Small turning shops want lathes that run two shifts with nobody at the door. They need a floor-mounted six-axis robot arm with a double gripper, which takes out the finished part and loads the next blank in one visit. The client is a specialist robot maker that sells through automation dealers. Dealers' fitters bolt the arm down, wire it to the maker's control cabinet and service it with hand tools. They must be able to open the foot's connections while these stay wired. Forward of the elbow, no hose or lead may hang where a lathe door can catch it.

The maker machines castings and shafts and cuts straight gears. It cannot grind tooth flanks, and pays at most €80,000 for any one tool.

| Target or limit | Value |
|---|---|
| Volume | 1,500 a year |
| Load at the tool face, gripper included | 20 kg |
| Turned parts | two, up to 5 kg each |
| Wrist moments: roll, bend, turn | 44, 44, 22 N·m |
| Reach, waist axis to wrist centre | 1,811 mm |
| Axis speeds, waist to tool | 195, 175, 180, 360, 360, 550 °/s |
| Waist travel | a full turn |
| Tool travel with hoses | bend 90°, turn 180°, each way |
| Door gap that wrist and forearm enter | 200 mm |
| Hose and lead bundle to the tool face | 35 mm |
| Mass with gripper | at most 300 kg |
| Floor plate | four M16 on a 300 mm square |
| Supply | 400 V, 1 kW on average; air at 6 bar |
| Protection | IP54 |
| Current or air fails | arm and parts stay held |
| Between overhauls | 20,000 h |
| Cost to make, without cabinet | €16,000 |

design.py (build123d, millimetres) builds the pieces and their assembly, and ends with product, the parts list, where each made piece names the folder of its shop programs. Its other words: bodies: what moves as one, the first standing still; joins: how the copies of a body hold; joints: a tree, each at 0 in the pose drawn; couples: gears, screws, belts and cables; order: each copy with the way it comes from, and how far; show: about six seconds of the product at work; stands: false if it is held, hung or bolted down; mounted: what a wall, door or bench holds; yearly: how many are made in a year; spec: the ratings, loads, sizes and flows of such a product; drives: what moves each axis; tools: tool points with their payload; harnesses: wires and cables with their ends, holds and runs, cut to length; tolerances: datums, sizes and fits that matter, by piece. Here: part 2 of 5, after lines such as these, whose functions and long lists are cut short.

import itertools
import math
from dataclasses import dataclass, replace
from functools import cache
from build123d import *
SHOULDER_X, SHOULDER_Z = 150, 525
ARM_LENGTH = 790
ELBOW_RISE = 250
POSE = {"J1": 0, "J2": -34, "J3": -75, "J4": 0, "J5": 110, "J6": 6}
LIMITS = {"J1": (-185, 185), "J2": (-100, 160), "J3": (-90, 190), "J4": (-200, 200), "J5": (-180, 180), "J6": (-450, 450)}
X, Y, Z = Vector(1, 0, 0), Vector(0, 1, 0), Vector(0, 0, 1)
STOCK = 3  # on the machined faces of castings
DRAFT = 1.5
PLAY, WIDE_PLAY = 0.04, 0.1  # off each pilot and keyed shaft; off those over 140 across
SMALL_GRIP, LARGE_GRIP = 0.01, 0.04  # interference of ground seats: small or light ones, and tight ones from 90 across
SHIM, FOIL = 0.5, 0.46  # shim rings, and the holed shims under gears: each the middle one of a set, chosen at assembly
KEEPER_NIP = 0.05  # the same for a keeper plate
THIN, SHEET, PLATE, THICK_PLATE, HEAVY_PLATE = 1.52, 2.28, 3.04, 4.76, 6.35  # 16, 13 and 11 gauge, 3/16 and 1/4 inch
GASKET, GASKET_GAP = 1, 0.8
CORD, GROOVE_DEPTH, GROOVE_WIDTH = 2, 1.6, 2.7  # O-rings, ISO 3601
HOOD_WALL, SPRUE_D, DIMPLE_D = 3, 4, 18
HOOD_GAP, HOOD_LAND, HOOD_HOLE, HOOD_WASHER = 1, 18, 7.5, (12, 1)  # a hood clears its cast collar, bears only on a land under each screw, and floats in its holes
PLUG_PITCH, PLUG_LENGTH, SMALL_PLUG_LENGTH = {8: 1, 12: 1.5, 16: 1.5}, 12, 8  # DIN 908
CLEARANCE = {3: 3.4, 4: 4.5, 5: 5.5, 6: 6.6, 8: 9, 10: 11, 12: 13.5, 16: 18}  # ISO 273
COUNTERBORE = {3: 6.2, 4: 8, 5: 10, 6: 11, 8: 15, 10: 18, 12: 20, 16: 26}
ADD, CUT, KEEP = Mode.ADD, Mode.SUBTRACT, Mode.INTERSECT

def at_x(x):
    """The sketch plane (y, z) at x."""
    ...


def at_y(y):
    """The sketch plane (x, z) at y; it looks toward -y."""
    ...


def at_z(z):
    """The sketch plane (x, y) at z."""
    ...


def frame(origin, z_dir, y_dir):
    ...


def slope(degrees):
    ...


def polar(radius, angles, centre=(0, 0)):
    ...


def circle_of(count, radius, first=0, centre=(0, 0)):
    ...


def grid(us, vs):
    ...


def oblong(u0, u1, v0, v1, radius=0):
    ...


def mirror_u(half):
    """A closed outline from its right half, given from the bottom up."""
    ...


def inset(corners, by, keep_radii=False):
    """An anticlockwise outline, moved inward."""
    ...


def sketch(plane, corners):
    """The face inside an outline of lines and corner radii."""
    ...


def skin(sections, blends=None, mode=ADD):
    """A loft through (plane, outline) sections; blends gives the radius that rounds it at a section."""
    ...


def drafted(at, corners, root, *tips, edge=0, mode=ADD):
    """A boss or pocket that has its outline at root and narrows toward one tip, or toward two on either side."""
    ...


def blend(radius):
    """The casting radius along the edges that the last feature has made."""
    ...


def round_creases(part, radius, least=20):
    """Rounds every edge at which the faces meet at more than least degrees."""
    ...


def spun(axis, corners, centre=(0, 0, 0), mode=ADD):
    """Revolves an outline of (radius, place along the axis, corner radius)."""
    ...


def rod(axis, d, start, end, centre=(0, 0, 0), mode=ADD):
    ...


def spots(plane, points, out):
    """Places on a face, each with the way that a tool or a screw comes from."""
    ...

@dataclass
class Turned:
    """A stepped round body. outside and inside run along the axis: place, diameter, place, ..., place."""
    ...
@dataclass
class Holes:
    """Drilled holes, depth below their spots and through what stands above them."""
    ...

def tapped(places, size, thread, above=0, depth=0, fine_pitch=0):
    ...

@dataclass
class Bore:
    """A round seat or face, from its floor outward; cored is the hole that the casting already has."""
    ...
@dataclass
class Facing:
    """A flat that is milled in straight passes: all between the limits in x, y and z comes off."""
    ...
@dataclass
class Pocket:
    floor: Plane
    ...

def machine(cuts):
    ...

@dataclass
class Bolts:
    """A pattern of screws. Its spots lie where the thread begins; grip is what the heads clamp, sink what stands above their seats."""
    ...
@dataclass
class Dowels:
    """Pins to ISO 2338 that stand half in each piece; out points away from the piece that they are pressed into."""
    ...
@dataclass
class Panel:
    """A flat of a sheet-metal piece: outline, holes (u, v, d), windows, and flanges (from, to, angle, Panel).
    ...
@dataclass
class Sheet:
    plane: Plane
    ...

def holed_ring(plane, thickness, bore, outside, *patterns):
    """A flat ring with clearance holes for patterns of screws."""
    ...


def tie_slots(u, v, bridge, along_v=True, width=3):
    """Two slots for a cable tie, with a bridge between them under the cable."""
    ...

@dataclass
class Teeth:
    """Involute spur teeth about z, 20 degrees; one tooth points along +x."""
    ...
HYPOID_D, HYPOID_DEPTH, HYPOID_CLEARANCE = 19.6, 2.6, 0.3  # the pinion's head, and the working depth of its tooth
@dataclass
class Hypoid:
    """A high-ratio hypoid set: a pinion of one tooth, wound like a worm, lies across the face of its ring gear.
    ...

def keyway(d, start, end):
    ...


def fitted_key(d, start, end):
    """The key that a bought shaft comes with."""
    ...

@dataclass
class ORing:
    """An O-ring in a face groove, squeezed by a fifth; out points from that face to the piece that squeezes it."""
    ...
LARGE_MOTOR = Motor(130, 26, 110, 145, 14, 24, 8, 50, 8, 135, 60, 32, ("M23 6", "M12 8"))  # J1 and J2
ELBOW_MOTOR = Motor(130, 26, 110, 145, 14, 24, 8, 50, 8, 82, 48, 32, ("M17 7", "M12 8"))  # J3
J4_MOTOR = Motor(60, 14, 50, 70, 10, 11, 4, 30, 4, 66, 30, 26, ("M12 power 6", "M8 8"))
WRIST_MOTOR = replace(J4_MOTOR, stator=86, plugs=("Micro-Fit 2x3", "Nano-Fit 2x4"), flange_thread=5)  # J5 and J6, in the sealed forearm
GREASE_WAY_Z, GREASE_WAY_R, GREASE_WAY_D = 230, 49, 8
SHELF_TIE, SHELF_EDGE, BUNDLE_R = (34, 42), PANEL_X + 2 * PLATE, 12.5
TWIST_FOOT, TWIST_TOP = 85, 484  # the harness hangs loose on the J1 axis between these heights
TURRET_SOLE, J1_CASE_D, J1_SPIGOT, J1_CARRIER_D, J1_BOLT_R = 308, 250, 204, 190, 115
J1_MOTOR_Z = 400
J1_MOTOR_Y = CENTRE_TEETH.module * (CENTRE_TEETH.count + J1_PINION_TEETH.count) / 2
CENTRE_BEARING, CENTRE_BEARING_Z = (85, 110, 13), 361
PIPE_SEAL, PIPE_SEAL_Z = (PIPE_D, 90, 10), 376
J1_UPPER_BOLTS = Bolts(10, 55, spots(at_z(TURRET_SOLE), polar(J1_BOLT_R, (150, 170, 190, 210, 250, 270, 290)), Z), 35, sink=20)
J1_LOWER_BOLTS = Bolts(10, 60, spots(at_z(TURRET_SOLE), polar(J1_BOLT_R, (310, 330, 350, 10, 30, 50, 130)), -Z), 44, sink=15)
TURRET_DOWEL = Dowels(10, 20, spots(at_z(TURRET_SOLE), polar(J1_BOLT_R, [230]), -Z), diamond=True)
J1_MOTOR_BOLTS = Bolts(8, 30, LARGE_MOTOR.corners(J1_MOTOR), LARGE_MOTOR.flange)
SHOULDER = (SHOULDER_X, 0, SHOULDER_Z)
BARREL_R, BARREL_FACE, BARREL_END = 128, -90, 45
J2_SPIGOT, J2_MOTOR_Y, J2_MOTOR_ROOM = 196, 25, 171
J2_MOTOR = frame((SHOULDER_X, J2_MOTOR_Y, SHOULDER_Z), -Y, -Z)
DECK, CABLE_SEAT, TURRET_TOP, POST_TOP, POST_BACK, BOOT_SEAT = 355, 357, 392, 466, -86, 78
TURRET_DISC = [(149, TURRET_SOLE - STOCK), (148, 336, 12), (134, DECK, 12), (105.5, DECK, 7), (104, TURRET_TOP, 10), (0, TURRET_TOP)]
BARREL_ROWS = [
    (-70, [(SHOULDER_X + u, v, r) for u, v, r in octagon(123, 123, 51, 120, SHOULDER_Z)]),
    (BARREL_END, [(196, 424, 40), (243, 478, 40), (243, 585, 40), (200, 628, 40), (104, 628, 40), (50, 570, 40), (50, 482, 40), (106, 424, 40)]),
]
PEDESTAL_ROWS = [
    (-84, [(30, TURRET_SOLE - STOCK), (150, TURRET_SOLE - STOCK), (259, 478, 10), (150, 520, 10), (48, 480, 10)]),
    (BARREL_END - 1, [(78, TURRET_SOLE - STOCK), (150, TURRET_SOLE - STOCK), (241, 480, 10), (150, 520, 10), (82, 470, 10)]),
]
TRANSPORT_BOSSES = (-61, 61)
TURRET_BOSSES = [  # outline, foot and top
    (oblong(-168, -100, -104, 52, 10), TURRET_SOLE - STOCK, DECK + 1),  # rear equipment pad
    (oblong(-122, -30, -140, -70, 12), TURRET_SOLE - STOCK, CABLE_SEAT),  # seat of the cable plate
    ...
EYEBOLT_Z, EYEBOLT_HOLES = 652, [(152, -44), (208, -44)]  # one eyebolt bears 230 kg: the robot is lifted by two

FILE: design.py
@dataclass
class Hood:
    """A moulded cup that opens toward -y: outline (x, z) at its rim, drafted to its shoulder, then bevelled to its end, where the sprue stands in a dimple."""

    corners: list
    rim: float
    shoulder: float
    end: float
    bevel: float
    sprue: tuple

    def body(self, wall=0, mode=ADD):
        shoulder, rim = self.shoulder - 0.35 * wall, self.rim - bool(wall)
        sections = [(at_y(y), inset(self.corners, wall + (y - self.rim) * slope(DRAFT))) for y in (rim, shoulder)]
        sections.append((at_y(self.end - wall), inset(sections[1][1], self.bevel - 0.45 * wall, keep_radii=True)))
        skin(sections, {1: 14 - wall, 2: 10 - wall}, mode)
        if not wall:
            spun(Y, oblong(SPRUE_D / 2 + 0.5, DIMPLE_D / 2, self.end - 0.5, self.end), (self.sprue[0], 0, self.sprue[1]), CUT)

    def screws(self, places, length=12):
        """Button screws square to the wall, 11 from the rim, at (side of the outline, share of its length)."""
        found = []
        for side, share in places:
            a, b = (Vector(c[0], self.rim, c[1]) for c in (self.corners[side], self.corners[(side + 1) % len(self.corners)]))
            outward = Y.cross(b - a).normalized()
            normal = (outward + Y * slope(DRAFT)).normalized()
            found.append((a + (b - a) * share + (Y - outward * slope(DRAFT)) * 11 - normal * HOOD_WALL, normal))
        return Bolts(5, length, found, HOOD_WALL, head="hood")

    def collar(self, window, bolts):
        """The part of the casting that reaches into the hood, inside a window of the outline, with the lands for its screws."""
        ends, wall = (self.rim - 4, self.rim + 20), HOOD_WALL - 4 * slope(DRAFT)
        with BuildPart() as lands:
            for spot, _ in bolts.spots:
                drafted(at_y, [(u, v, 2) for u, v in circle_of(8, HOOD_LAND / 2, 22.5, (spot.X, spot.Z))], *ends)
            drafted(at_y, inset(self.corners, wall + 0.02), *ends, mode=KEEP)
        with BuildPart() as collar:
            drafted(at_y, inset(self.corners, wall + HOOD_GAP), *ends)
            add(lands.part)
            extrude(sketch(at_y(self.rim), window), 30, both=True, mode=KEEP)
        add(collar.part)


TURRET_HOOD = Hood([(-105, 290, 20), (134, 290, 20), (243, 476, 40), (243, 585, 30), (200, 628, 30), (82, 630, 24), (44, 649, 24), (-54, 649, 24), (-90, 612, 24)], BARREL_END + 1, 212, 258, 30, (70, 490))
TURRET_HOOD_HEM = [(20, 270), (280, 270), (280, 372), (20, 358)]  # (y, z): the hood is open below
TURRET_HOOD_BOLTS = TURRET_HOOD.screws([(1, 0.78), (2, 0.55), (4, 0.42)])
HOOD_STAY_BOLT = TURRET_HOOD.screws([(6, 0.5)], length=8)
J2_CASE_BOLTS = Bolts(10, 30, spots(at_y(BARREL_FACE), circle_of(16, 110, 11.25, (SHOULDER_X, SHOULDER_Z)), -Y), 13)
J2_MOTOR_BOLTS = Bolts(8, 30, LARGE_MOTOR.corners(J2_MOTOR), LARGE_MOTOR.flange)
MAST_BOLTS = Bolts(6, 12, spots(at_z(POST_TOP), grid((-74, -56), [-8]), Z), SHEET)
HOOD_PLATE_BOLTS = Bolts(6, 12, spots(at_z(POST_TOP), grid((-74, -56), [26]), Z), SHEET)
TURRET_COVER_BOLTS = Bolts(5, 12, spots(at_x(POST_BACK), grid((-26, 24), (413, 440)), -X), PLATE, head="button")
CABLE_PLATE_BOLTS = Bolts(6, 12, spots(at_z(CABLE_SEAT), [(-108, -104), (-96, -128)], Z), PLATE)
J1_PLUGS = Bolts(12, PLUG_LENGTH, [(Vector(0, 180.5, 332), Y), (Vector(-8, -82, 388.5), Z)], sink=4, head="plug")  # grease outlet and vent
TURRET_CUTS = [
    Facing((-172, 195, -155, 188, TURRET_SOLE - STOCK - 1, TURRET_SOLE), -Z, X),
    Bore((0, 0, TURRET_SOLE + 8), -Z, J1_SPIGOT, 8, cored=194, fit=True),
    Bore((0, 0, CENTRE_BEARING_Z + CENTRE_BEARING[2] + 0.3), -Z, CENTRE_BEARING[1] - SMALL_GRIP, CENTRE_BEARING[2] + 0.3, cored=72, fit=True),  # K6, with room to settle endwise
    Bore((0, 0, PIPE_SEAL_Z), -Z, 103, 2, cored=72),
    Bore((0, 0, PIPE_SEAL_Z + PIPE_SEAL[2]), -Z, PIPE_SEAL[1], PIPE_SEAL[2], cored=72, fit=True),
    Bore((0, 0, TURRET_TOP + 3), -Z, BOOT_SEAT, TURRET_TOP + 3 - PIPE_SEAL_Z - PIPE_SEAL[2], cored=72),
    J1_LOWER_BOLTS.tapped(),
    TURRET_DOWEL.holes(),
    Facing((125, 235, -68, -20, EYEBOLT_Z, EYEBOLT_Z + 3), Z, X),
    Pocket(at_z(POST_TOP), oblong(-104, -14, -110, 60, 32), Z, 3),
    Pocket(at_z(J1_MOTOR_Z), oblong(-80, 80, 46.5, 196, 32), Z, STOCK),
    Bore((0, J1_MOTOR_Y, J1_MOTOR_Z - 7), Z, LARGE_MOTOR.pilot, 7, cored=64, fit=True),
    J1_MOTOR_BOLTS.tapped(),
    J1_UPPER_BOLTS.clear_from_joint(),
    J1_UPPER_BOLTS.spot_faces(),
    MAST_BOLTS.tapped(),
    HOOD_PLATE_BOLTS.tapped(),
    CABLE_PLATE_BOLTS.tapped(),
    J1_PLUGS.spot_faces(),
    J1_PLUGS.tapped(depth=35),
    tapped(spots(at_z(EYEBOLT_Z), EYEBOLT_HOLES, Z), 10, 19.5),
    tapped(spots(at_z(DECK + 1), grid([-152], (-72, -18, 22)), Z), 8, 14),
    Bore((SHOULDER_X, BARREL_FACE, SHOULDER_Z), -Y, 2 * BARREL_R + 12, STOCK, cored=188),
    Bore((SHOULDER_X, BARREL_FACE + 15, SHOULDER_Z), -Y, J2_SPIGOT, 15, cored=188, fit=True),
    J2_CASE_BOLTS.tapped(),
    tapped(spots(at_y(-150), grid(TRANSPORT_BOSSES, [322]), -Y), 12, 18, above=1),
    Bore((SHOULDER_X, J2_MOTOR_Y + STOCK, SHOULDER_Z), Y, J2_MOTOR_ROOM, 39, cored=162),
    Bore((SHOULDER_X, J2_MOTOR_Y, SHOULDER_Z), Y, J2_MOTOR_ROOM, STOCK, cored=100),
    Bore((SHOULDER_X, J2_MOTOR_Y - 7, SHOULDER_Z), Y, LARGE_MOTOR.pilot, 7, cored=100, fit=True),
    J2_MOTOR_BOLTS.tapped(),
    Pocket(at_z(404), oblong(POST_BACK - 18, POST_BACK, -95, 55, 8.5), Z, POST_TOP - 404),
    TURRET_COVER_BOLTS.tapped(),
    replace(TURRET_HOOD_BOLTS, spots=TURRET_HOOD_BOLTS.spots[:2]).tapped(),
    replace(TURRET_HOOD_BOLTS, spots=TURRET_HOOD_BOLTS.spots[2:]).tapped(depth=18),  # right through the collar
]


@cache
def turret_body():
    with BuildPart() as body:
        spun(Z, [(0, TURRET_SOLE - STOCK), *TURRET_DISC])
        with BuildPart(mode=Mode.PRIVATE) as pedestal:
            skin([(at_y(y), corners) for y, corners in PEDESTAL_ROWS])
            fillet([e for e in pedestal.edges().group_by(Axis.Y)[0] if e.center().Z > TURRET_SOLE], 8)
        add(pedestal.part)
        blend(5)
        skin([(at_y(y), corners) for y, corners in BARREL_ROWS])
        spun(Y, [(0, BARREL_FACE - STOCK), (BARREL_R, BARREL_FACE - STOCK), (BARREL_R, -74, 5), (112, -56), (0, -56)], SHOULDER)
        blend(8)
        TURRET_HOOD.collar(oblong(100, 260, 415, 640), TURRET_HOOD_BOLTS)
        for corners, foot, top in TURRET_BOSSES:
            drafted(at_z, corners, foot, top, edge=2.5)
            blend(4)
    return body.part


@cache
def turret_core():
    """Gear room, pinion room, J2 reducer room and a pocket in the pedestal"""
    with BuildPart() as core:
        spun(Z, [(0, 270), (98, 270), (98, CENTRE_BEARING_Z, 4), (37, CENTRE_BEARING_Z), (37, 420), (0, 420)])
        spun(Z, [(0, 321), (33, 321, 5), (33, 430), (0, 430)], (0, J1_MOTOR_Y, 0))
        spun(Y, [(0, -115), (95, -115), (95, -18, 6), (78, -2, 6), (51, -2), (51, J2_MOTOR_Y + STOCK), (82, J2_MOTOR_Y + STOCK), (82, 90), (0, 90)], SHOULDER)
        extrude(sketch(at_y(-66), [(112, 366, 8), (160, 360, 8), (188, 412, 8), (92, 412, 8)]), 150, Y)
    return core.part


def make_turret():
    with BuildPart() as turret:
        add(turret_body())
        add(turret_core(), mode=CUT)
        machine(TURRET_CUTS)
    return turret.part


TURRET_HOOD_CUTS = [Holes(TURRET_HOOD_BOLTS.seats() + HOOD_STAY_BOLT.seats(), HOOD_HOLE, HOOD_WALL + 0.5)]


def make_turret_hood():
    with BuildPart() as hood:
        TURRET_HOOD.body()
        TURRET_HOOD.body(HOOD_WALL, CUT)
        extrude(sketch(at_x(0), TURRET_HOOD_HEM), 300, both=True, mode=CUT)
        machine(TURRET_HOOD_CUTS)
    return hood.part


# The hood plate shuts the hood behind the J1 motor, and a clinch nut in its top tab takes the hood's fourth screw.
HOOD_PLATE_Y = 40
HOOD_PLATE_RISE = TURRET_HOOD.corners[6][1] - HOOD_WALL - POST_TOP - 4 * SHEET
HOOD_PLATE = Sheet(at_z(POST_TOP), SHEET, Panel(
    [(-83, 16, 4), (-43, 16, 4), (-43, HOOD_PLATE_Y), (-83, HOOD_PLATE_Y)],
    HOOD_PLATE_BOLTS.holes_in(Plane.XY),
    flanges=[((-43, HOOD_PLATE_Y), (-83, HOOD_PLATE_Y), 90, Panel(
        [(-20, 0), (20, 0), (20, 40, 8), (108, 40, 4), (108, 104, 30), (150, 152, 3), (104, HOOD_PLATE_RISE - 3), (78, HOOD_PLATE_RISE - 3), (78, HOOD_PLATE_RISE), (38, HOOD_PLATE_RISE), (38, HOOD_PLATE_RISE - 3), (12, HOOD_PLATE_RISE - 3, 20), (-20, 138, 20)],
        flanges=[((78, HOOD_PLATE_RISE), (38, HOOD_PLATE_RISE), -90 - DRAFT, Panel([(-20, 0), (20, 0), (20, 19, 4), (-20, 19, 4)]))],
    ))],
))
CLINCH_HOLE, CLINCH_SHANK, CLINCH_HEIGHT = 6.4, 1.4, 2
HOOD_PLATE_CUTS = [Holes(HOOD_STAY_BOLT.spots, CLINCH_HOLE, SHEET + 1, above=0.2)]
MAST_X = -BUNDLE_R - 2 * SHEET  # the harness is tied to the mast, over the J1 pipe, and arches over under the turret cover
LEG_Y, LEG_HALF, LEG_TIE = -46, 14, 438  # the mast's leg holds the arm's branch down, clear of the buffer
LEG_EDGE = [(MAST_X, LEG_Y - LEG_HALF), (MAST_X, LEG_Y + LEG_HALF)]
CABLE_MAST = Sheet(at_z(POST_TOP), SHEET, Panel(
    [(-83, -18, 4), (-48, -18, 4), (-48, LEG_Y - LEG_HALF, 4), *LEG_EDGE, (MAST_X - 5, LEG_Y + LEG_HALF, 2), (MAST_X - 5, -18, 2), (MAST_X, -18), (MAST_X, 14), (-83, 14, 4)],
    MAST_BOLTS.holes_in(Plane.XY),
    flanges=[
        ((MAST_X, -18), (MAST_X, 14), 90, Panel(mirror_u([(16, 0), (16, 23, 4)]), windows=tie_slots(-2, TWIST_TOP - POST_TOP - 2 * SHEET, 14))),
        (*LEG_EDGE, -90, Panel(mirror_u([(LEG_HALF, 0), (LEG_HALF, 35, 4)]), windows=tie_slots(0, POST_TOP - SHEET - LEG_TIE, 12))),
    ],
))
TURRET_COVER = Sheet(at_x(POST_BACK - PLATE), PLATE, Panel(
    [(-40, 405, 4), (38, 405, 4), (38, 478), (-40, 478)],
    TURRET_COVER_BOLTS.holes_in(at_x(0)),
    flanges=[((38, 478), (-40, 478), 20, Panel(oblong(-39, 39, 0, 65), flanges=[((39, 65), (-39, 65), 70, Panel([(-39, 0), (39, 0), (39, 82, 6), (-39, 82, 6)]))]))],
))
APRON_X, APRON_Y, APRON_HALF, APRON_ANGLE, APRON_TIE = -58, -143, 28, 55, 20  # the apron leads the harness down into its loop
APRON = Pos(APRON_X, APRON_Y, CABLE_SEAT - PLATE) * Rot(APRON_ANGLE, 0, 0) * Pos(0, 0, 2 * PLATE)
APRON_EDGE = [(APRON_X - APRON_HALF, APRON_Y), (APRON_X + APRON_HALF, APRON_Y)]
CABLE_PLATE = Sheet(at_z(CABLE_SEAT), PLATE, Panel(
    [(-122, APRON_Y + 5, 6), (APRON_X - APRON_HALF, APRON_Y + 5), *APRON_EDGE, (APRON_X + APRON_HALF, -124, 6), (-70, -124, 6), (-96, -95, 6), (-122, -95, 6)],
    CABLE_PLATE_BOLTS.holes_in(Plane.XY),
    flanges=[(*APRON_EDGE, -APRON_ANGLE, Panel(mirror_u([(APRON_HALF, 0), (APRON_HALF, APRON_TIE + 10, 6)]), windows=tie_slots(0, APRON_TIE, 28)))],
))


# The boot shuts the J1 pipe off from above. It is pressed into the turret in sealant and turns with it; its neck is stretched over
# the plugs, and closes on a collar of sealing compound between the wires, just under the mast's tie, where they twist least
BOOT_FOOT, BOOT_TOP, BOOT_WALL = PIPE_SEAL_Z + PIPE_SEAL[2], 464, 2
BOOT_OUTSIDE = [(BOOT_SEAT / 2 + 0.2, BOOT_FOOT), (BOOT_SEAT / 2 + 0.2, TURRET_TOP + 4, 3), (27, 408, 6), (BUNDLE_R + BOOT_WALL, BOOT_TOP - 10, 6), (BUNDLE_R + BOOT_WALL, BOOT_TOP)]
BOOT_INSIDE = [(34, BOOT_FOOT), (34, TURRET_TOP + 5, 3), (27 - BOOT_WALL, 407, 6), (BUNDLE_R, BOOT_TOP - 10, 6), (BUNDLE_R, BOOT_TOP)]


def make_pipe_boot():
    with BuildPart() as boot:
        spun(Z, BOOT_OUTSIDE + BOOT_INSIDE[::-1])
    return boot.part


def make_hood_plate():
    with BuildPart() as plate:
        HOOD_PLATE.fold()
        machine(HOOD_PLATE_CUTS)
    return plate.part


def make_clinch_nut():
    with BuildPart() as nut:
        Turned(Z, (-CLINCH_HEIGHT, 8.75, 0, CLINCH_HOLE, CLINCH_SHANK), (-CLINCH_HEIGHT, 5, CLINCH_SHANK), edge=0.1).revolve()
    return nut.part


def make_cable_mast():
    with BuildPart() as mast:
        CABLE_MAST.fold()
    return mast.part


def make_turret_cover():
    with BuildPart() as cover:
        TURRET_COVER.fold()
    return cover.part


def make_cable_plate():
    with BuildPart() as plate:
        CABLE_PLATE.fold()
    return plate.part


@cache
def make_eyebolt():
    """DIN 580, M10."""
    with BuildPart() as eyebolt:
        spun(Z, [(0, -17), (5, -17), (5, 0), (12.5, 0), (12.5, 3), (7, 9), (0, 9)])
        with Locations(Pos(0, 0, 24) * Rot(90, 0, 0)):
            Torus(17.5, 4.5)
    return eyebolt.part


# ---------------------------------------------------------------- J2 and J3: two-stage cycloidal reducers, insides
HUB_FACE, J2_OUTPUT, HUB_FLOOR, J2_CARRIER_D = -104, -132, -155, 170
J3_SPIGOT, J3_CARRIER_D, J3_OUTPUT, ELBOW_FACE, J3_WEB_Y, J3_MOTOR_Y = 130, 116, -76, -80, -56, -15
ELBOW_AXIS = (0, 0, ARM_LENGTH)
J3_MOTOR = frame((0, J3_MOTOR_Y, 0), -Y, -Z)
INPUT_GEAR_END = 100
CRANK_POSTS = (30, 150, 270)  # the carrier's three posts, each with five screws

J2_OUTER_BOLTS = Bolts(10, 40, spots(at_y(J2_OUTPUT), polar(61, [post + step for post in CRANK_POSTS for step in (-28.5, -9.5, 9.5, 28.5)]), -Y), J2_OUTPUT - HUB_FLOOR, sink=3)
J2_INNER_BOLTS = Bolts(12, 45, spots(at_y(J2_OUTPUT), polar(37, CRANK_POSTS), -Y), J2_OUTPUT - HUB_FLOOR, sink=3)
ARM_DOWEL = Dowels(10, 20, spots(at_y(J2_OUTPUT), [(0, 58)], Y), diamond=True)
J2_INPUT_BOLT = Bolts(8, 70, spots(Plane(J2_MOTOR).offset(LARGE_MOTOR.shaft_end), [(0, 0)], -Y), INPUT_GEAR_END - LARGE_MOTOR.shaft_end, head="washer")
J3_INPUT_BOLT = Bolts(8, 70, spots(Plane(J3_MOTOR).offset(ELBOW_MOTOR.shaft_end), [(0, 0)], -Y), INPUT_GEAR_END - ELBOW_MOTOR.shaft_end, head="washer")
J3_CASE_BOLTS = Bolts(6, 25, spots(at_y(HUB_FACE), circle_of(16, 75, 0, (0, ARM_LENGTH)), Y), 14, sink=8)
J3_CARRIER_BOLTS = Bolts(10, 40, spots(at_y(J3_OUTPUT), circle_of(9, 42), Y), J3_WEB_Y + THICK_PLATE - J3_OUTPUT)
PRESSURE_RING = holed_ring(at_y(J3_WEB_Y + THICK_PLATE), THICK_PLATE, 60, 108, J3_CARRIER_BOLTS)  # it spreads their heads' force over the aluminium
ELBOW_DOWEL = Dowels(8, 16, spots(at_y(J3_OUTPUT), polar(42, [20]), -Y), diamond=True)
J3_MOTOR_BOLTS = Bolts(8, 30, ELBOW_MOTOR.corners(J3_MOTOR), ELBOW_MOTOR.flange)
J2_CASE_RING, J2_CARRIER_RING = ORing(200, (SHOULDER_X, BARREL_FACE, SHOULDER_Z), Y), ORing(46, (0, J2_OUTPUT, 0), -Y)
J2_PORTS = polar(61, (210, 330))  # grease goes in on the axis and comes out along two of the cranks
J2_PORT_RINGS = [ORing(16, (x, J2_OUTPUT, z), -Y) for x, z in J2_PORTS]
J3_CASE_RING, J3_CARRIER_RING = ORing(134, (0, HUB_FACE, ARM_LENGTH), -Y), ORing(104, (0, J3_OUTPUT, 0), Y)


def make_j2_reducer_case():
    with BuildPart() as case:
        Turned(Y, (-122, 192, HUB_FACE + 1, 248, BARREL_FACE, J2_SPIGOT - WIDE_PLAY, BARREL_FACE + 14, 186, -30), (-122, J2_CARRIER_D + 0.06, -30), SHOULDER).revolve()
        machine([*J2_CASE_BOLTS.clear(), J2_CASE_RING])
    return case.part


def make_j2_reducer_carrier():
    with BuildPart() as carrier:
        Turned(Y, (J2_OUTPUT, J2_CARRIER_D - PLAY, -26), (J2_OUTPUT, 39, -26)).revolve()
        machine([J2_OUTER_BOLTS.tapped(), J2_INNER_BOLTS.tapped(), ARM_DOWEL.holes(-1), J2_CARRIER_RING, *J2_PORT_RINGS, Holes(spots(at_y(J2_OUTPUT), J2_PORTS, -Y), 10, -26 - J2_OUTPUT)])
    return carrier.part


@cache
def make_reducer_input():
    """The input gear that comes with the J2 and the J3 reducer, bored for the motor's shaft."""
    start, end = LARGE_MOTOR.shaft_start, LARGE_MOTOR.shaft_end + 2
    with BuildPart() as gear:
        Turned(Z, (start, 38, INPUT_GEAR_END), (start, LARGE_MOTOR.shaft, end, CLEARANCE[8], INPUT_GEAR_END)).revolve()
        keyway(LARGE_MOTOR.shaft, 0, end)
    return gear.part


def make_j3_reducer_case():
    with BuildPart() as case:
        Turned(Y, (-144, 126, HUB_FACE - 8, J3_SPIGOT - PLAY, HUB_FACE, 166, ELBOW_FACE - 2), (-144, J3_CARRIER_D + 0.06, ELBOW_FACE - 2), ELBOW_AXIS).revolve()
        machine([*J3_CASE_BOLTS.clear(), J3_CASE_RING])
    return case.part


def make_pressure_ring():
    with BuildPart() as ring:
        PRESSURE_RING.fold()
    return ring.part


def make_j3_reducer_carrier():
    with BuildPart() as carrier:
        Turned(Y, (-144, J3_CARRIER_D - PLAY, J3_OUTPUT), (-144, 39, J3_OUTPUT)).revolve()
        machine([J3_CARRIER_BOLTS.tapped(), ELBOW_DOWEL.holes(-1), J3_CARRIER_RING])
        machine([Holes(spots(at_y(J3_OUTPUT), circle_of(3, 21), Y), GREASE_WAY_D, 70)])  # the grease's way past cranks and discs
    return carrier.part


# ---------------------------------------------------------------- lower arm
ARM_INNER, ARM_PARTING, ARM_OUTER, ARM_WALL = -130, -138, -220, 8
ARM_PLAN = mirror_u([(116, 16, 12), (80, 215, 200), (80, 660, 400), (90, 877, 84)])  # (x, z) at the parting
ARM_OUTER_PLAN = mirror_u([(104, 22, 12), (77, 215, 200), (77, 660, 400), (69, 860, 66)])
ARM_SIDE = [(-108, 0), (-108, 118, 40), (ARM_INNER, 166, 60), (ARM_INNER, 640, 120), (-107, 712, 60), (-107, 900), (-161, 900), (ARM_OUTER, 725, 60), (ARM_OUTER, 100, 16), (-170, 62, 16), (-170, 0)]  # (y, z)
ARM_END = mirror_u([(66, ARM_OUTER - 5), (150, -100)])  # (x, y): the bevel that runs out over the hub
ARM_HUB = [(0, -175), (98, -175, 5), (104, -156, 8), (126, -150, 6), (BARREL_R, ARM_PARTING), (BARREL_R - 1, HUB_FACE + STOCK), (0, HUB_FACE + STOCK)]
HUB_POCKET = mirror_u([(86, -86, 84), (86, 68, 44)])
HUB_LAND, HUB_SPOKES = -162, (90, 210, 330)  # the star between the three groups of screws
HUB_STAR = [corner for spoke in HUB_SPOKES for corner in ((*polar(20, [spoke - 60])[0], 12), *[(*tip, 13) for tip in polar(79, (spoke - 11, spoke + 11))])]
HUB_RIBS = [oblong(side * 106 - 10, side * 106 + 10, -22, -13, 3.5) for side in (1, -1)]
ZERO_PAD = oblong(119, BARREL_R + 4, -14, 14, 3)  # on the hub's rim, for J2's zero mark
CABLE_GROOVES = [oblong(-25, 25, *ends, 12) for ends in ((70, 164), (648, 790))]  # under the ends of the two conduits
# The stopper on the elbow's cheek meets the ends of this lug 2 degrees beyond the range of J3
STOPPER_R, STOPPER_ANGLE, STOPPER_D, STOPPER_SEAT, STOPPER_END, LUG_TOP = 108, 25, 32, -74, -102, -85
LUG_MIDDLE = STOPPER_ANGLE + sum(LIMITS["J3"]) / 2 + 180
LUG_HALF = 180 - (LIMITS["J3"][1] - LIMITS["J3"][0]) / 2 - math.degrees(math.asin(STOPPER_D / 2 / STOPPER_R)) - 2
STOP_LUG = [
    (*polar(radius / (1 if end else math.cos(math.radians(LUG_HALF))), [LUG_MIDDLE + side * end * LUG_HALF], (0, ARM_LENGTH))[0], 3 if end else 0.9 * radius)
    for side, radius in ((1, STOPPER_R + 7), (-1, STOPPER_R - 7)) for end in (-1, 0, 1)
]
ARM_WINDOWS, ARM_WINDOW_D = (262, 430, 598), 42
# The buffer is a steel post, piloted in the arm, in a thick polyurethane sleeve; the sleeve is renewed after a crash.
BUFFER_Z, BUFFER_SEAT, BUFFER_D, BUFFER_LENGTH = 195, -108, 48, 46
BUFFER_POST, BUFFER_PILOT, BUFFER_COLLAR, BUFFER_TOP = 28, 8, 6, 30
BUFFER_SPOTS = spots(at_y(BUFFER_SEAT - BUFFER_PILOT), [(0, BUFFER_Z), (41, BUFFER_Z - 3)], Y)  # in the second place it shortens the range

BUFFER_BOLT = Bolts(16, 65, BUFFER_SPOTS[:1], BUFFER_PILOT + BUFFER_TOP)
HUB_PLUGS = Bolts(12, PLUG_LENGTH, spots(at_y(HUB_LAND), [(0, 0), *J2_PORTS], -Y), sink=2, head="plug")
ARM_PLUGS = Bolts(12, PLUG_LENGTH, [(Vector(0, -192, ARM_LENGTH), -Y), (Vector(0, -179, ARM_LENGTH + 40), -Y)], sink=11, head="plug")
ARM_COVER_BOLTS = Bolts(8, 12, spots(at_y(ARM_OUTER), grid((-44, 44), (205, 600)), -Y), PLATE)
ARM_EARTH_BOLT = Bolts(6, 10, spots(at_y(ARM_OUTER + 0.5), [(0, 350)], -Y), sink=1.5, head="washer")  # under the cover, on a bare spot face
LOWER_ARM_CUTS = [
    Bore((0, HUB_FACE, 0), Y, 2 * BARREL_R + 12, STOCK + 1, cored=230),
    Bore((0, J2_OUTPUT + 6, 0), Y, 241, HUB_FACE - J2_OUTPUT - 6, cored=226),
    Bore((0, J2_OUTPUT, 0), Y, J2_CARRIER_D, 6, fit=True),
    Pocket(at_y(ARM_PARTING - 12), oblong(-32, 32, -BARREL_R - 17, 1.5 - BARREL_R, 8.5), Y, HUB_FACE - ARM_PARTING + 12),  # the flat where the gate was
    ARM_DOWEL.holes(),
    Bore((0, HUB_FACE, ARM_LENGTH), Y, 184, STOCK + 1, cored=120),
    Bore((0, -147, ARM_LENGTH), Y, J3_SPIGOT, HUB_FACE + 147, cored=116, fit=True),
    J3_CASE_BOLTS.tapped(),
    Pocket(at_y(BUFFER_SEAT), oblong(-40, 70, BUFFER_Z - 34, BUFFER_Z + 34, 32), Y, STOCK),
    *[Bore(*spot, BUFFER_POST, BUFFER_PILOT, fit=True) for spot in BUFFER_SPOTS],
    tapped(BUFFER_SPOTS, BUFFER_BOLT.size, BUFFER_BOLT.thread() + 5),
    *J2_OUTER_BOLTS.clear(),
    *J2_INNER_BOLTS.clear(),
    HUB_PLUGS.spot_faces(),
    HUB_PLUGS.tapped(depth=31),
    ARM_PLUGS.spot_faces(),
    ARM_PLUGS.tapped(depth=36),
    ARM_COVER_BOLTS.tapped(),
    ARM_EARTH_BOLT.spot_faces(26),
    ARM_EARTH_BOLT.tapped(),
]


@cache
def lower_arm_body():
    with BuildPart() as body:
        skin([(at_y(-100), inset(ARM_PLAN, 1.2)), (at_y(ARM_PARTING), ARM_PLAN), (at_y(ARM_OUTER - 2), ARM_OUTER_PLAN)])
        extrude(sketch(at_x(0), ARM_SIDE), 150, both=True, mode=KEEP)
        extrude(sketch(at_z(0), ARM_END), 900, Z, mode=KEEP)
        round_creases(body.part, 5)
        spun(Y, ARM_HUB)
        blend(8)
        spun(Y, [(0, ARM_PARTING), (84.5, ARM_PARTING), (83.5, HUB_FACE + STOCK), (0, HUB_FACE + STOCK)], ELBOW_AXIS)
        drafted(at_y, oblong(-30, 60, BUFFER_Z - 28, BUFFER_Z + 28, 27), ARM_PARTING, BUFFER_SEAT + 2, edge=2)
        blend(8)
        drafted(at_y, HUB_POCKET, -200, HUB_FLOOR - 2, edge=6, mode=CUT)
        blend(3)
        for rib in HUB_RIBS:
            drafted(at_y, rib, ARM_PARTING, -168, edge=2.5)
        drafted(at_y, ZERO_PAD, ARM_PARTING, ARM_PARTING - 8, HUB_FACE + STOCK)
        drafted(at_y, STOP_LUG, ARM_INNER, LUG_TOP, edge=1.5)
        for groove in CABLE_GROOVES:
            drafted(at_y, groove, ARM_OUTER - 5, ARM_OUTER + 11, edge=6, mode=CUT)
        drafted(at_y, HUB_STAR, HUB_FLOOR, HUB_LAND - 1, edge=2)
        spun(Y, [(0, J2_OUTPUT + 6), (116, J2_OUTPUT + 6), (117, -95), (0, -95)], mode=CUT)
    return body.part


@cache
def lower_arm_core():
    """The arm is a closed box; its core is carried through the three round windows. A second core makes room for the J3 reducer."""
    inner, outer = ARM_INNER - ARM_WALL, ARM_OUTER + ARM_WALL
    rows = [(96, 88, 66, outer + 16), (112, 88, 62, outer + 10), (168, 79, 66, outer + 10), (195, 75, 68, outer), (215, 72, 69, outer), (618, 72, 69, outer), (644, 72, 69, outer + 12), (716, 73, 68, outer + 12)]  # z, half widths, outer side
    with BuildPart() as core:
        skin([(at_z(z), mirror_u([(narrow, y, 10), (wide, inner, 10)])) for z, wide, narrow, y in rows])
        drafted(at_y, oblong(-20, 59, BUFFER_Z - 21, BUFFER_Z + 19, 18), inner + 1, inner - 8, edge=4, mode=CUT)  # behind the buffer's threads
        for z in ARM_WINDOWS:
            rod(Y, ARM_WINDOW_D, inner - 5, ARM_INNER + 25, (0, 0, z))
        spun(Y, [(0, -160), (59, -160, 8), (62, -95), (0, -95)], ELBOW_AXIS)
    return core.part


def make_lower_arm():
    with BuildPart() as arm:
        add(lower_arm_body())
        add(lower_arm_core(), mode=CUT)
        machine(LOWER_ARM_CUTS)
    return arm.part


BUFFER = Turned(Z, (0.5, BUFFER_POST - PLAY, BUFFER_PILOT, BUFFER_D, BUFFER_PILOT + BUFFER_COLLAR, BUFFER_POST + 0.6, BUFFER_BOLT.grip), (0.5, 16.5, BUFFER_BOLT.grip))


def make_buffer():
    with BuildPart() as buffer:
        BUFFER.revolve()
    return buffer.part


def make_buffer_sleeve():
    with BuildPart() as sleeve:
        spun(Z, oblong(BUFFER_POST / 2, BUFFER_D / 2, BUFFER_COLLAR, BUFFER_LENGTH))
    return sleeve.part


# The cable cover is a hat section, with a tongue at each end to tie the harness to.
COVER_START, COVER_END, COVER_HEIGHT, COVER_HALF, COVER_ANGLE, TONGUE = 165, 645, 30, 18, 72, 70
COVER_TIES = {121: 28, 146: 28, 252: 17, 553: 17, 664: 22, 689: 22}  # place: bridge; two ties grip the end of each conduit
SPARE_HOLE_STEP, TONGUE_HOLES = 24, grid((-26, -17, 17, 26), (COVER_START - TONGUE + 10, COVER_END + TONGUE - 10))
COVER_REACH, COVER_MIDDLE = (COVER_END - COVER_START) / 2, (COVER_END + COVER_START) / 2
COVER_SIDE = (COVER_HEIGHT - 3 * PLATE * (1 - math.cos(math.radians(COVER_ANGLE)))) / math.sin(math.radians(COVER_ANGLE))
COVER_FOOT = COVER_HALF + 3 * PLATE * math.sin(math.radians(COVER_ANGLE)) + COVER_SIDE * math.cos(math.radians(COVER_ANGLE))


def cover_side(hand):
    holes = [(hand * (COVER_MIDDLE - point.Z), abs(point.X) - COVER_FOOT, CLEARANCE[8]) for point, _ in ARM_COVER_BOLTS.spots if point.X * hand > 0]
    holes += [(u - math.copysign(SPARE_HOLE_STEP, u), v, d) for u, v, d in holes]
    foot = Panel([(-COVER_REACH, 0), (COVER_REACH, 0), (COVER_REACH, 22, 8), (-COVER_REACH, 22, 8)], holes)
    return Panel(oblong(-COVER_REACH, COVER_REACH, 0, COVER_SIDE), flanges=[((COVER_REACH, COVER_SIDE), (-COVER_REACH, COVER_SIDE), COVER_ANGLE, foot)])


ARM_COVER = Sheet(at_y(ARM_OUTER - COVER_HEIGHT), PLATE, Panel(
    mirror_u([(33, COVER_START - TONGUE, 6), (33, COVER_START - 12, 6), (COVER_HALF - 2, COVER_START - 5), (COVER_HALF - 2, COVER_START), (COVER_HALF, COVER_START), (COVER_HALF, COVER_END), (COVER_HALF - 2, COVER_END), (COVER_HALF - 2, COVER_END + 5), (33, COVER_END + 12, 6), (33, COVER_END + TONGUE, 6)]),
    holes=[(*hole, 4) for hole in TONGUE_HOLES],
    windows=[slot for z, bridge in COVER_TIES.items() for slot in tie_slots(0, z, bridge)],
    flanges=[((COVER_HALF, COVER_START), (COVER_HALF, COVER_END), -COVER_ANGLE, cover_side(1)), ((-COVER_HALF, COVER_END), (-COVER_HALF, COVER_START), -COVER_ANGLE, cover_side(-1))],
))


def make_arm_cover():
    with BuildPart() as cover:
        ARM_COVER.fold()
    return cover.part


# ---------------------------------------------------------------- the spur and hypoid stage that J4, J5 and J6 share
# The wheel meshes within the length of the motor's shaft, 18 from its shoulder: 375 N at the peak bends it with 52 MPa.
PINION_TEETH, WHEEL_TEETH, MESH_START = Teeth(1, 21, 15, 31), Teeth(1, 42, 0, 10), 17
SPUR_CENTRES = PINION_TEETH.module * (PINION_TEETH.count + WHEEL_TEETH.count) / 2
WHEEL_BORE, WHEEL_RECESS, WHEEL_LENGTH = 12, 5.5, 18
# Two tapered rollers, back to back, take the pinion's thrust. A lock nut preloads them on the shaft, steel on steel, so that the
# housing's warmth can't loosen them, and a keeper plate nips their cups. A needle bearing carries the pinion close behind its head.
PINION_BEARING, NEEDLE_BEARING, CAGE_ROOM = (20, 42, 15), (20, 26, 16), 36
PINION_SHIM, CUP_SHIM = (20, 28), (CAGE_ROOM, 41.8)  # the tail's shim, between the cones, sets the preload, the nose's the depth of the pinion in its mesh
PINION_NUT, PINION_NUT_PITCH = (20, 32, 6), 1  # DIN 981, KM 4
WRIST_PINION = Turned(Z, (WRIST_MOTOR.shaft_start, 18, PINION_TEETH.start, PINION_TEETH.tip_d(), PINION_TEETH.end), (WRIST_MOTOR.shaft_start, WRIST_MOTOR.shaft, PINION_TEETH.end), edge=0.3)
WRIST_WHEEL = Turned(Z, (0, WHEEL_TEETH.tip_d(), WHEEL_TEETH.end, 22, WHEEL_LENGTH), (0, 17, WHEEL_RECESS, WHEEL_BORE, WHEEL_LENGTH), edge=0.3)


@cache
def make_wrist_pinion():
    with BuildPart() as pinion:
        WRIST_PINION.revolve()
        keyway(WRIST_MOTOR.shaft, 0, PINION_TEETH.end)
        PINION_TEETH.cut()
    return pinion.part


@cache
def make_wrist_wheel():
    with BuildPart() as wheel:
        WRIST_WHEEL.revolve()
        keyway(WHEEL_BORE, 0, WHEEL_LENGTH)
        WHEEL_TEETH.cut()
    return wheel.part


@cache
def make_pinion_nut():
    bore, outside, width = PINION_NUT
    with BuildPart() as nut:
        Turned(Z, (-width, outside, -1, PINION_SHIM[1] - 1, 0), (-width, bore, 0), edge=0.3).revolve()
        with PolarLocations(outside / 2, 4):
            Box(4, 4, 2 * width, mode=CUT)
    return nut.part

@dataclass
class Stage:
    """A motor and the hypoid pinion beside it: a point on each one's axis, and places along their common way."""

    way: Vector
    motor_axis: Vector
    shaft_axis: Vector
    sockets_toward: Vector
    motor_face: float
    keeper: float
    needle: float
    end: float
    mesh: Hypoid
    ring_at: tuple
    ring_turn: float
    neck: tuple = ()

    def __post_init__(self):
        self.wheel, self.tail = self.motor_face + MESH_START, self.keeper - KEEPER_NIP
        self.start, self.nose = self.wheel + WHEEL_RECESS + 0.5, self.tail + PINION_BEARING[2] + SHIM

    def motor(self):
        return frame(self.motor_axis + self.way * self.motor_face, self.way, self.sockets_toward)

    def rotor(self):
        """A gap of the pinion faces a tooth of the wheel."""
        return Location(Plane(self.motor().position, x_dir=self.shaft_axis - self.motor_axis, z_dir=self.way)) * Rot(0, 0, 180 / PINION_TEETH.count)

    def shaft(self, place=0):
        return Location(Plane(self.shaft_axis + self.way * place, x_dir=self.motor_axis - self.shaft_axis, z_dir=self.way))

    def pinion_bolt(self):
        return Bolts(4, 10, [(self.motor().position + self.way * WRIST_MOTOR.shaft_end, self.way)], PINION_TEETH.end - WRIST_MOTOR.shaft_end, head="washer")

    def wheel_bolt(self):
        return Bolts(4, 8, [(self.shaft(self.start).position, -self.way)], 0.5, head="washer")

    def bores(self):
        seat, floor, back = self.nose + PINION_BEARING[2], self.needle + NEEDLE_BEARING[2], -self.way
        return [
            Bore(self.shaft(seat).position, back, PINION_BEARING[1], seat - self.keeper, fit=True),
            Holes([(self.shaft(seat).position, back)], CAGE_ROOM, self.needle - 2 - seat, flat=True),
            Bore(self.shaft(floor).position, back, NEEDLE_BEARING[1] - LARGE_GRIP, floor - self.keeper, fit=True),  # R7, as a drawn cup needs in light metal
            Holes([(self.shaft(floor).position, back)], 20.5, self.end - floor, flat=True),
        ]


def make_hypoid_pinion(stage):
    start, seat_end = stage.start, stage.wheel + WHEEL_LENGTH
    seat, width = PINION_BEARING[0] + SMALL_GRIP, PINION_BEARING[2]
    collar = stage.nose + width + SHIM
    seats = (stage.tail - PINION_NUT[2] - 1, PINION_NUT[0], stage.tail + 2, seat, collar, PINION_SHIM[1] - 1, collar + 3, HYPOID_D, stage.needle, NEEDLE_BEARING[0], stage.needle + NEEDLE_BEARING[2])
    with BuildPart() as pinion:
        Turned(Z, (start, WHEEL_BORE - PLAY, seat_end, 18, *seats, *stage.neck, HYPOID_D, stage.end), edge=0.15).revolve()
        stage.mesh.cut_pinion(stage.shaft().inverse() * Pos(stage.ring_at), stage.end - stage.way.dot(Vector(stage.ring_at)), stage.ring_turn)
        fitted_key(WHEEL_BORE, start + 0.5, seat_end - 0.5)
        rod(Z, 4, start, start + 12, mode=CUT)
    return pinion.part


# ---------------------------------------------------------------- elbow casing and J4
J4_AXIS = (0, 0, ELBOW_RISE)
CASE_BACK, CASE_FRONT, CAP_BACK, CAP_SEAT, CAP_FRONT, NECK_FRONT = 85, 222, 108, 118, 138, 205
ELBOW_LEFT, ELBOW_TOP, GEARBOX_SOLE, MOTOR_PLATE_THICK = 35, 127, 92, 12
MOTOR_PLATE_TOP = GEARBOX_SOLE - GASKET_GAP
J4_PINION_X, J4_OFFSET = 150, 36
J4_MESH = Hypoid(Plane(X * J4_PINION_X, x_dir=Z, z_dir=X), 36, -J4_OFFSET, 56, 69, 7.6)
J4_STAGE = Stage(Z, Vector(J4_PINION_X, J4_OFFSET + SPUR_CENTRES, 0), Vector(J4_PINION_X, J4_OFFSET, 0), -Y, MOTOR_PLATE_TOP - MOTOR_PLATE_THICK, 130, 167, 210, J4_MESH, J4_AXIS, POSE["J4"])
# The two angular bearings stand back to back, their outer rings on shoulders between them: their load lines meet the axis 133 apart
J4_FRONT_BEARING, J4_FRONT_X, J4_REAR_BEARING, J4_REAR_X = (110, 140, 16), 193, (85, 110, 13), 113
J4_FRONT_SEAL, J4_REAR_SEAL = (120, 140, 7.5), (85, 100, 9)
J4_ROOM, J4_WEB_X, J4_CHAMBER, J4_BORE, J4_GEAR_X, FOREARM_ROOT = 146, 185, 176, 72, 178, 224
CASE_ROWS = [(CASE_BACK - STOCK, 98, 102, 41), (182, 98, 102, 41), (CASE_FRONT + STOCK, 77, 79, 33)]  # x, half width, half height, half flat
ELBOW_CHEEK = [(-91, -87, 84), (70, -87, 80), (188, 44, 12), (188, 108, 5), (56, 108, 5), (30, 86, 5), (-91, 86, 10)]  # (x, z)
ELBOW_BLOCK = [(-93, -62, 16), (95, -62, 10), (95, 152, 4), (80, 152, 4), (56, ELBOW_TOP + STOCK, 12), (-48, ELBOW_TOP + STOCK, 10), (-93, 84, 10)]
ELBOW_SLOPE = [(-90, 76), (-20, 148), (-20, 170), (-90, 170)]  # (y, z)
ELBOW_NECK = oblong(CASE_BACK - 2, 220, GEARBOX_SOLE - STOCK, 222, 5)
ELBOW_GEARBOX = oblong(104, NECK_FRONT + 5, GEARBOX_SOLE - 5, 145, 8)
NECK_POCKETS = [(oblong(116, 155, 114, 240, 7), -96, -26), (oblong(170, 207, 114, 240, 7), -96, -26), (oblong(102, 136, 146, 240, 7), 96, 58), (oblong(164, 240, 146, 240, 7), 96, 58)]
J3_MOTOR_ROOM = oblong(-69, 69, -90, 78, 20)
ELBOW_POCKET = [(-56, 69, 8), (82, 69, 8), (82, 96, 4), (102, 96, 8), (102, 138, 8), (80, 134, 8), (50, 102, 8), (-56, 102, 8)]
ELBOW_POCKET_BEVEL = [(y, z - 28) for y, z in ELBOW_SLOPE]  # it leaves a wall under the slope and under the seats of the equipment screws
SPUR_ROOM = oblong(J4_PINION_X - 33, J4_PINION_X + 33, 3, 104, 8)
J4_CABLE_WAY = oblong(70, 106, 192, 232, 8)  # (x, z)
J4_CAP_RING = ORing(J4_ROOM, (CAP_SEAT, 0, ELBOW_RISE), -X)

ELBOW_HOOD = Hood([(-55, -139, 24), (45, -139, 24), (74, -109, 24), (74, 35, 24), (15, 97, 24), (-53, 97, 24), (-85, 63, 24), (-85, -109, 24)], ELBOW_LEFT + 0.5, 137, 155, 14, (-5, -30))
ELBOW_HOOD_BOLTS = ELBOW_HOOD.screws([(4, 0.5), (6, 0.15), (6, 0.6)])
CAP_BOLT_R = 80.5
J4_CAP_BOLTS = Bolts(5, 16, spots(at_x(CAP_SEAT), circle_of(6, CAP_BOLT_R, 0, (0, ELBOW_RISE)), -X), 5, sink=CAP_SEAT - CAP_BACK - 5)
REAR_COVER_BOLTS = Bolts(4, 12, spots(at_x(CASE_BACK), [(y, ELBOW_RISE + z) for y, z in grid((-38, 38), (-92, 92)) + grid((-89, 89), [38])], -X), PLATE, head="button")
MOTOR_PLATE_BOLTS = Bolts(6, 25, spots(at_z(GEARBOX_SOLE), [(J4_PINION_X + side * x, y) for x, y in ((39, 6), (28, 113)) for side in (-1, 1)], -Z), MOTOR_PLATE_THICK + GASKET_GAP)
MOTOR_PLATE_DOWELS = Dowels(5, 10, spots(at_z(GEARBOX_SOLE), grid([J4_PINION_X + 41], (38, 94)), -Z))
J4_MOTOR_BOLTS = Bolts(4, 16, J4_MOTOR.corners(J4_STAGE.motor()), J4_MOTOR.flange)
J4_KEEPER_BOLTS = Bolts(4, 16, spots(at_z(J4_STAGE.keeper), circle_of(4, 26.5, 45, (J4_PINION_X, J4_OFFSET)), -Z), HEAVY_PLATE + KEEPER_NIP)
ELBOW_BOX_BOLTS = Bolts(5, 10, spots(at_x(NECK_FRONT), grid((22, 112), [100]), X), SHEET, head="button")
ELBOW_BRACKET_BOLTS = Bolts(6, 16, spots(at_y(ELBOW_FACE), grid([176], (58, 78)), -Y), THICK_PLATE)
VALVE_BRACKET_BOLTS = Bolts(8, 20, spots(at_z(ELBOW_TOP), grid((-33, 20), (-20, 20)), Z), HEAVY_PLATE)
EQUIPMENT_BOLTS = Bolts(8, 12, spots(at_y(-47), grid((-38, 32), [112]), -Y), sink=35)  # these only blank spare holes
CHEEK_BOLT = Bolts(12, 35, spots(at_y(STOPPER_SEAT), polar(STOPPER_R, [STOPPER_ANGLE]), -Y), 15)
J4_OIL_PLUGS = Bolts(16, PLUG_LENGTH, [(Vector(166, 97, ELBOW_RISE + 24), Y), (Vector(174, 131, 121), Y), (Vector(164, 0, ELBOW_RISE + 99), Z)], sink=6, head="plug")  # level, drain and filler
# J3's grease goes in on the motor's side of the reducer, and comes out at the arm's two plugs
ELBOW_PLUG = Bolts(12, PLUG_LENGTH, spots(at_x(-90), [(-33, 0)], -X), sink=3, head="plug")
CHEEK_HOLE, SIDE_PAD_Y, NECK_PAD_Y = spots(at_y(ELBOW_FACE + 1), [(137, 12)], -Y), 104, -95
ELBOW_CASING_CUTS = [
    Pocket(at_y(ELBOW_FACE), oblong(-125, 235, -100, 106, 32), -Y, 14),
    Bore((0, J3_OUTPUT, 0), -Y, J3_CARRIER_D, J3_OUTPUT - ELBOW_FACE, cored=44, fit=True),
    ELBOW_DOWEL.holes(),
    ELBOW_BRACKET_BOLTS.tapped(),
    EQUIPMENT_BOLTS.spot_faces(24),
    EQUIPMENT_BOLTS.tapped(),
    Bore(CHEEK_BOLT.spots[0][0] + Y * (ELBOW_FACE + 1 - STOPPER_SEAT), -Y, STOPPER_D + 12, 1),
    Bore(*CHEEK_BOLT.spots[0], STOPPER_D, STOPPER_SEAT - ELBOW_FACE - 1, fit=True),
    CHEEK_BOLT.tapped(),
    Holes(CHEEK_HOLE, 20, 0, 1, flat=True),
    tapped(CHEEK_HOLE, 8, 12),
    tapped(spots(at_y(NECK_PAD_Y), grid([101], (122, 144)), -Y), 4, 8),
    tapped(spots(at_y(SIDE_PAD_Y), grid([137], (222, 280)), Y), 6, 10),
    Pocket(at_y(J3_MOTOR_Y), oblong(-67, 67, -80, 67, 20), Y, STOCK),
    Bore((0, J3_WEB_Y, 0), Y, ELBOW_MOTOR.pilot, J3_MOTOR_Y - J3_WEB_Y, cored=44, fit=True),
    *replace(J3_CARRIER_BOLTS, grip=J3_WEB_Y - J3_OUTPUT).clear(),
    J3_MOTOR_BOLTS.tapped(),
    ELBOW_PLUG.spot_faces(),
    ELBOW_PLUG.tapped(depth=37),
    J4_OIL_PLUGS.spot_faces(),
    J4_OIL_PLUGS.tapped(depth=34),
    Facing((CASE_BACK - 14, CASE_BACK, -105, 105, 146, 360), -X, Y),
    Bore((CAP_SEAT, 0, ELBOW_RISE), -X, J4_CHAMBER, CAP_SEAT - CASE_BACK, cored=138),
    Bore((J4_WEB_X, 0, ELBOW_RISE), -X, J4_ROOM - 2, J4_WEB_X - CAP_SEAT, cored=124),
    J4_CAP_RING.recess(),
    Bore((CAP_SEAT + 12, 0, ELBOW_RISE), -X, J4_ROOM, 12 - GROOVE_DEPTH, cored=J4_ROOM - 2, fit=True),
    J4_CAP_BOLTS.tapped(),
    REAR_COVER_BOLTS.tapped(),
    Bore((CASE_FRONT, 0, ELBOW_RISE), X, 190, STOCK + 1, cored=124),
    Bore((J4_WEB_X - 1, 0, ELBOW_RISE), X, 132, CASE_FRONT - J4_WEB_X + 1, cored=124),
    Bore((J4_FRONT_X, 0, ELBOW_RISE), X, J4_FRONT_BEARING[1] - LARGE_GRIP, CASE_FRONT - J4_FRONT_X, cored=132, fit=True),
    Pocket(at_x(NECK_FRONT), oblong(-56, 170, 40, 108, 32), X, 16),
    ELBOW_BOX_BOLTS.tapped(),
    Pocket(at_z(GEARBOX_SOLE), oblong(101, 240, -38, 165, 32), -Z, 5),
    Bore(J4_STAGE.shaft(J4_STAGE.keeper).position, -Z, 63, STOCK),
    *J4_STAGE.bores(),
    J4_KEEPER_BOLTS.tapped(),
    MOTOR_PLATE_BOLTS.tapped(),
    MOTOR_PLATE_DOWELS.holes(),
    Facing((-60, 48, -60, 60, ELBOW_TOP, ELBOW_TOP + STOCK), Z, Y),
    VALVE_BRACKET_BOLTS.tapped(),
    tapped(spots(at_z(ELBOW_RISE + 105), grid((102, 134), (-24, 24)), Z), 6, 10),  # equipment holes
    ELBOW_HOOD_BOLTS.tapped(depth=18),
]


def case_section(x, width, height, flat):
    """An octagon whose top and bottom fall away from the parting."""
    corner = height - flat * slope(1.2)
    half = [(0, -height, 100), (flat, -corner, 8), (width, -flat, 8), (width, flat, 8), (flat, corner, 8), (0, height, 100)]
    return at_x(x), mirror_u([(y, ELBOW_RISE + z, radius) for y, z, radius in half])


@cache
def elbow_casing_body():
    with BuildPart() as body:
        drafted(at_y, ELBOW_BLOCK, 0, -78, ELBOW_LEFT)
        extrude(sketch(at_x(0), ELBOW_SLOPE), 120, both=True, mode=CUT)
        drafted(at_y, ELBOW_CHEEK, -46, ELBOW_FACE - STOCK)
        drafted(at_y, ELBOW_NECK, 0, -92, 92, edge=2)
        blend(4)
        drafted(at_y, ELBOW_GEARBOX, 0, 132, edge=4)
        for corners, mouth, floor in NECK_POCKETS:
            drafted(at_y, corners, mouth, floor, edge=4, mode=CUT)
            blend(5 if mouth < 0 else 3)
        skin([case_section(*row) for row in CASE_ROWS], {1: 6})
        drafted(at_y, oblong(126, 148, 212, 290, 6), 80, SIDE_PAD_Y, edge=3)
        blend(3)
        spun(Y, [(0, -12), (20, -12), (19, 4, 2), (0, 4)], J4_OIL_PLUGS.spots[0][0])
        drafted(at_y, oblong(92, 110, 112, 154, 4), -88, NECK_PAD_Y, edge=1.2)
        for y in (-24, 24):
            drafted(at_z, oblong(92, 144, y - 10, y + 10, 5), ELBOW_RISE + 95, ELBOW_RISE + 105, edge=1.5)
            blend(1.2)
        drafted(at_y, oblong(80, 116, 28, 64, 17), -50, -38, edge=3)  # behind the cheek's screw
        ELBOW_HOOD.collar(oblong(-100, 6, -56, 110), ELBOW_HOOD_BOLTS)
    return body.part


@cache
def elbow_casing_core():
    """The rooms of the J4 gears, the spur pair and the J3 motor"""
    with BuildPart() as core:
        extrude(sketch(at_y(-48), ELBOW_POCKET), 70, Y)
        extrude(sketch(at_x(0), ELBOW_POCKET_BEVEL), 120, both=True, mode=CUT)
        spun(X, [(0, 50), (85, 50), (85, CAP_SEAT - STOCK), (70, CAP_SEAT - STOCK), (70, J4_WEB_X - STOCK), (63, J4_WEB_X - STOCK), (63, 255), (0, 255)], J4_AXIS)
        extrude(sketch(at_y(50), J4_CABLE_WAY), 55, Y)
        extrude(sketch(at_z(60), SPUR_ROOM), J4_STAGE.keeper - 2 - 60, Z)
        extrude(sketch(at_y(J3_MOTOR_Y + 2), J3_MOTOR_ROOM), 90, Y)
        spun(Y, [(0, -105), (23, -105), (23, -53), (52, -53), (52, 0), (0, 0)])
    return core.part


def make_elbow_casing():
    with BuildPart() as casing:
        add(elbow_casing_body())
        add(elbow_casing_core(), mode=CUT)
        machine(ELBOW_CASING_CUTS)
    return casing.part


STOPPER = Turned(Z, (0, STOPPER_D - PLAY, STOPPER_SEAT - STOPPER_END), (0, 13, CHEEK_BOLT.grip, COUNTERBORE[12], STOPPER_SEAT - STOPPER_END))


def make_stopper():
    with BuildPart() as stopper:
        STOPPER.revolve()
    return stopper.part


ELBOW_HOOD_CUTS = [Holes(ELBOW_HOOD_BOLTS.seats(), HOOD_HOLE, HOOD_WALL + 0.5)]


def make_elbow_hood():
    with BuildPart() as hood:
        ELBOW_HOOD.body()
        ELBOW_HOOD.body(HOOD_WALL, CUT)
        machine(ELBOW_HOOD_CUTS)
    return hood.part


MOTOR_PLATE_OUTLINE = oblong(102, 199, -4, 122, 6)
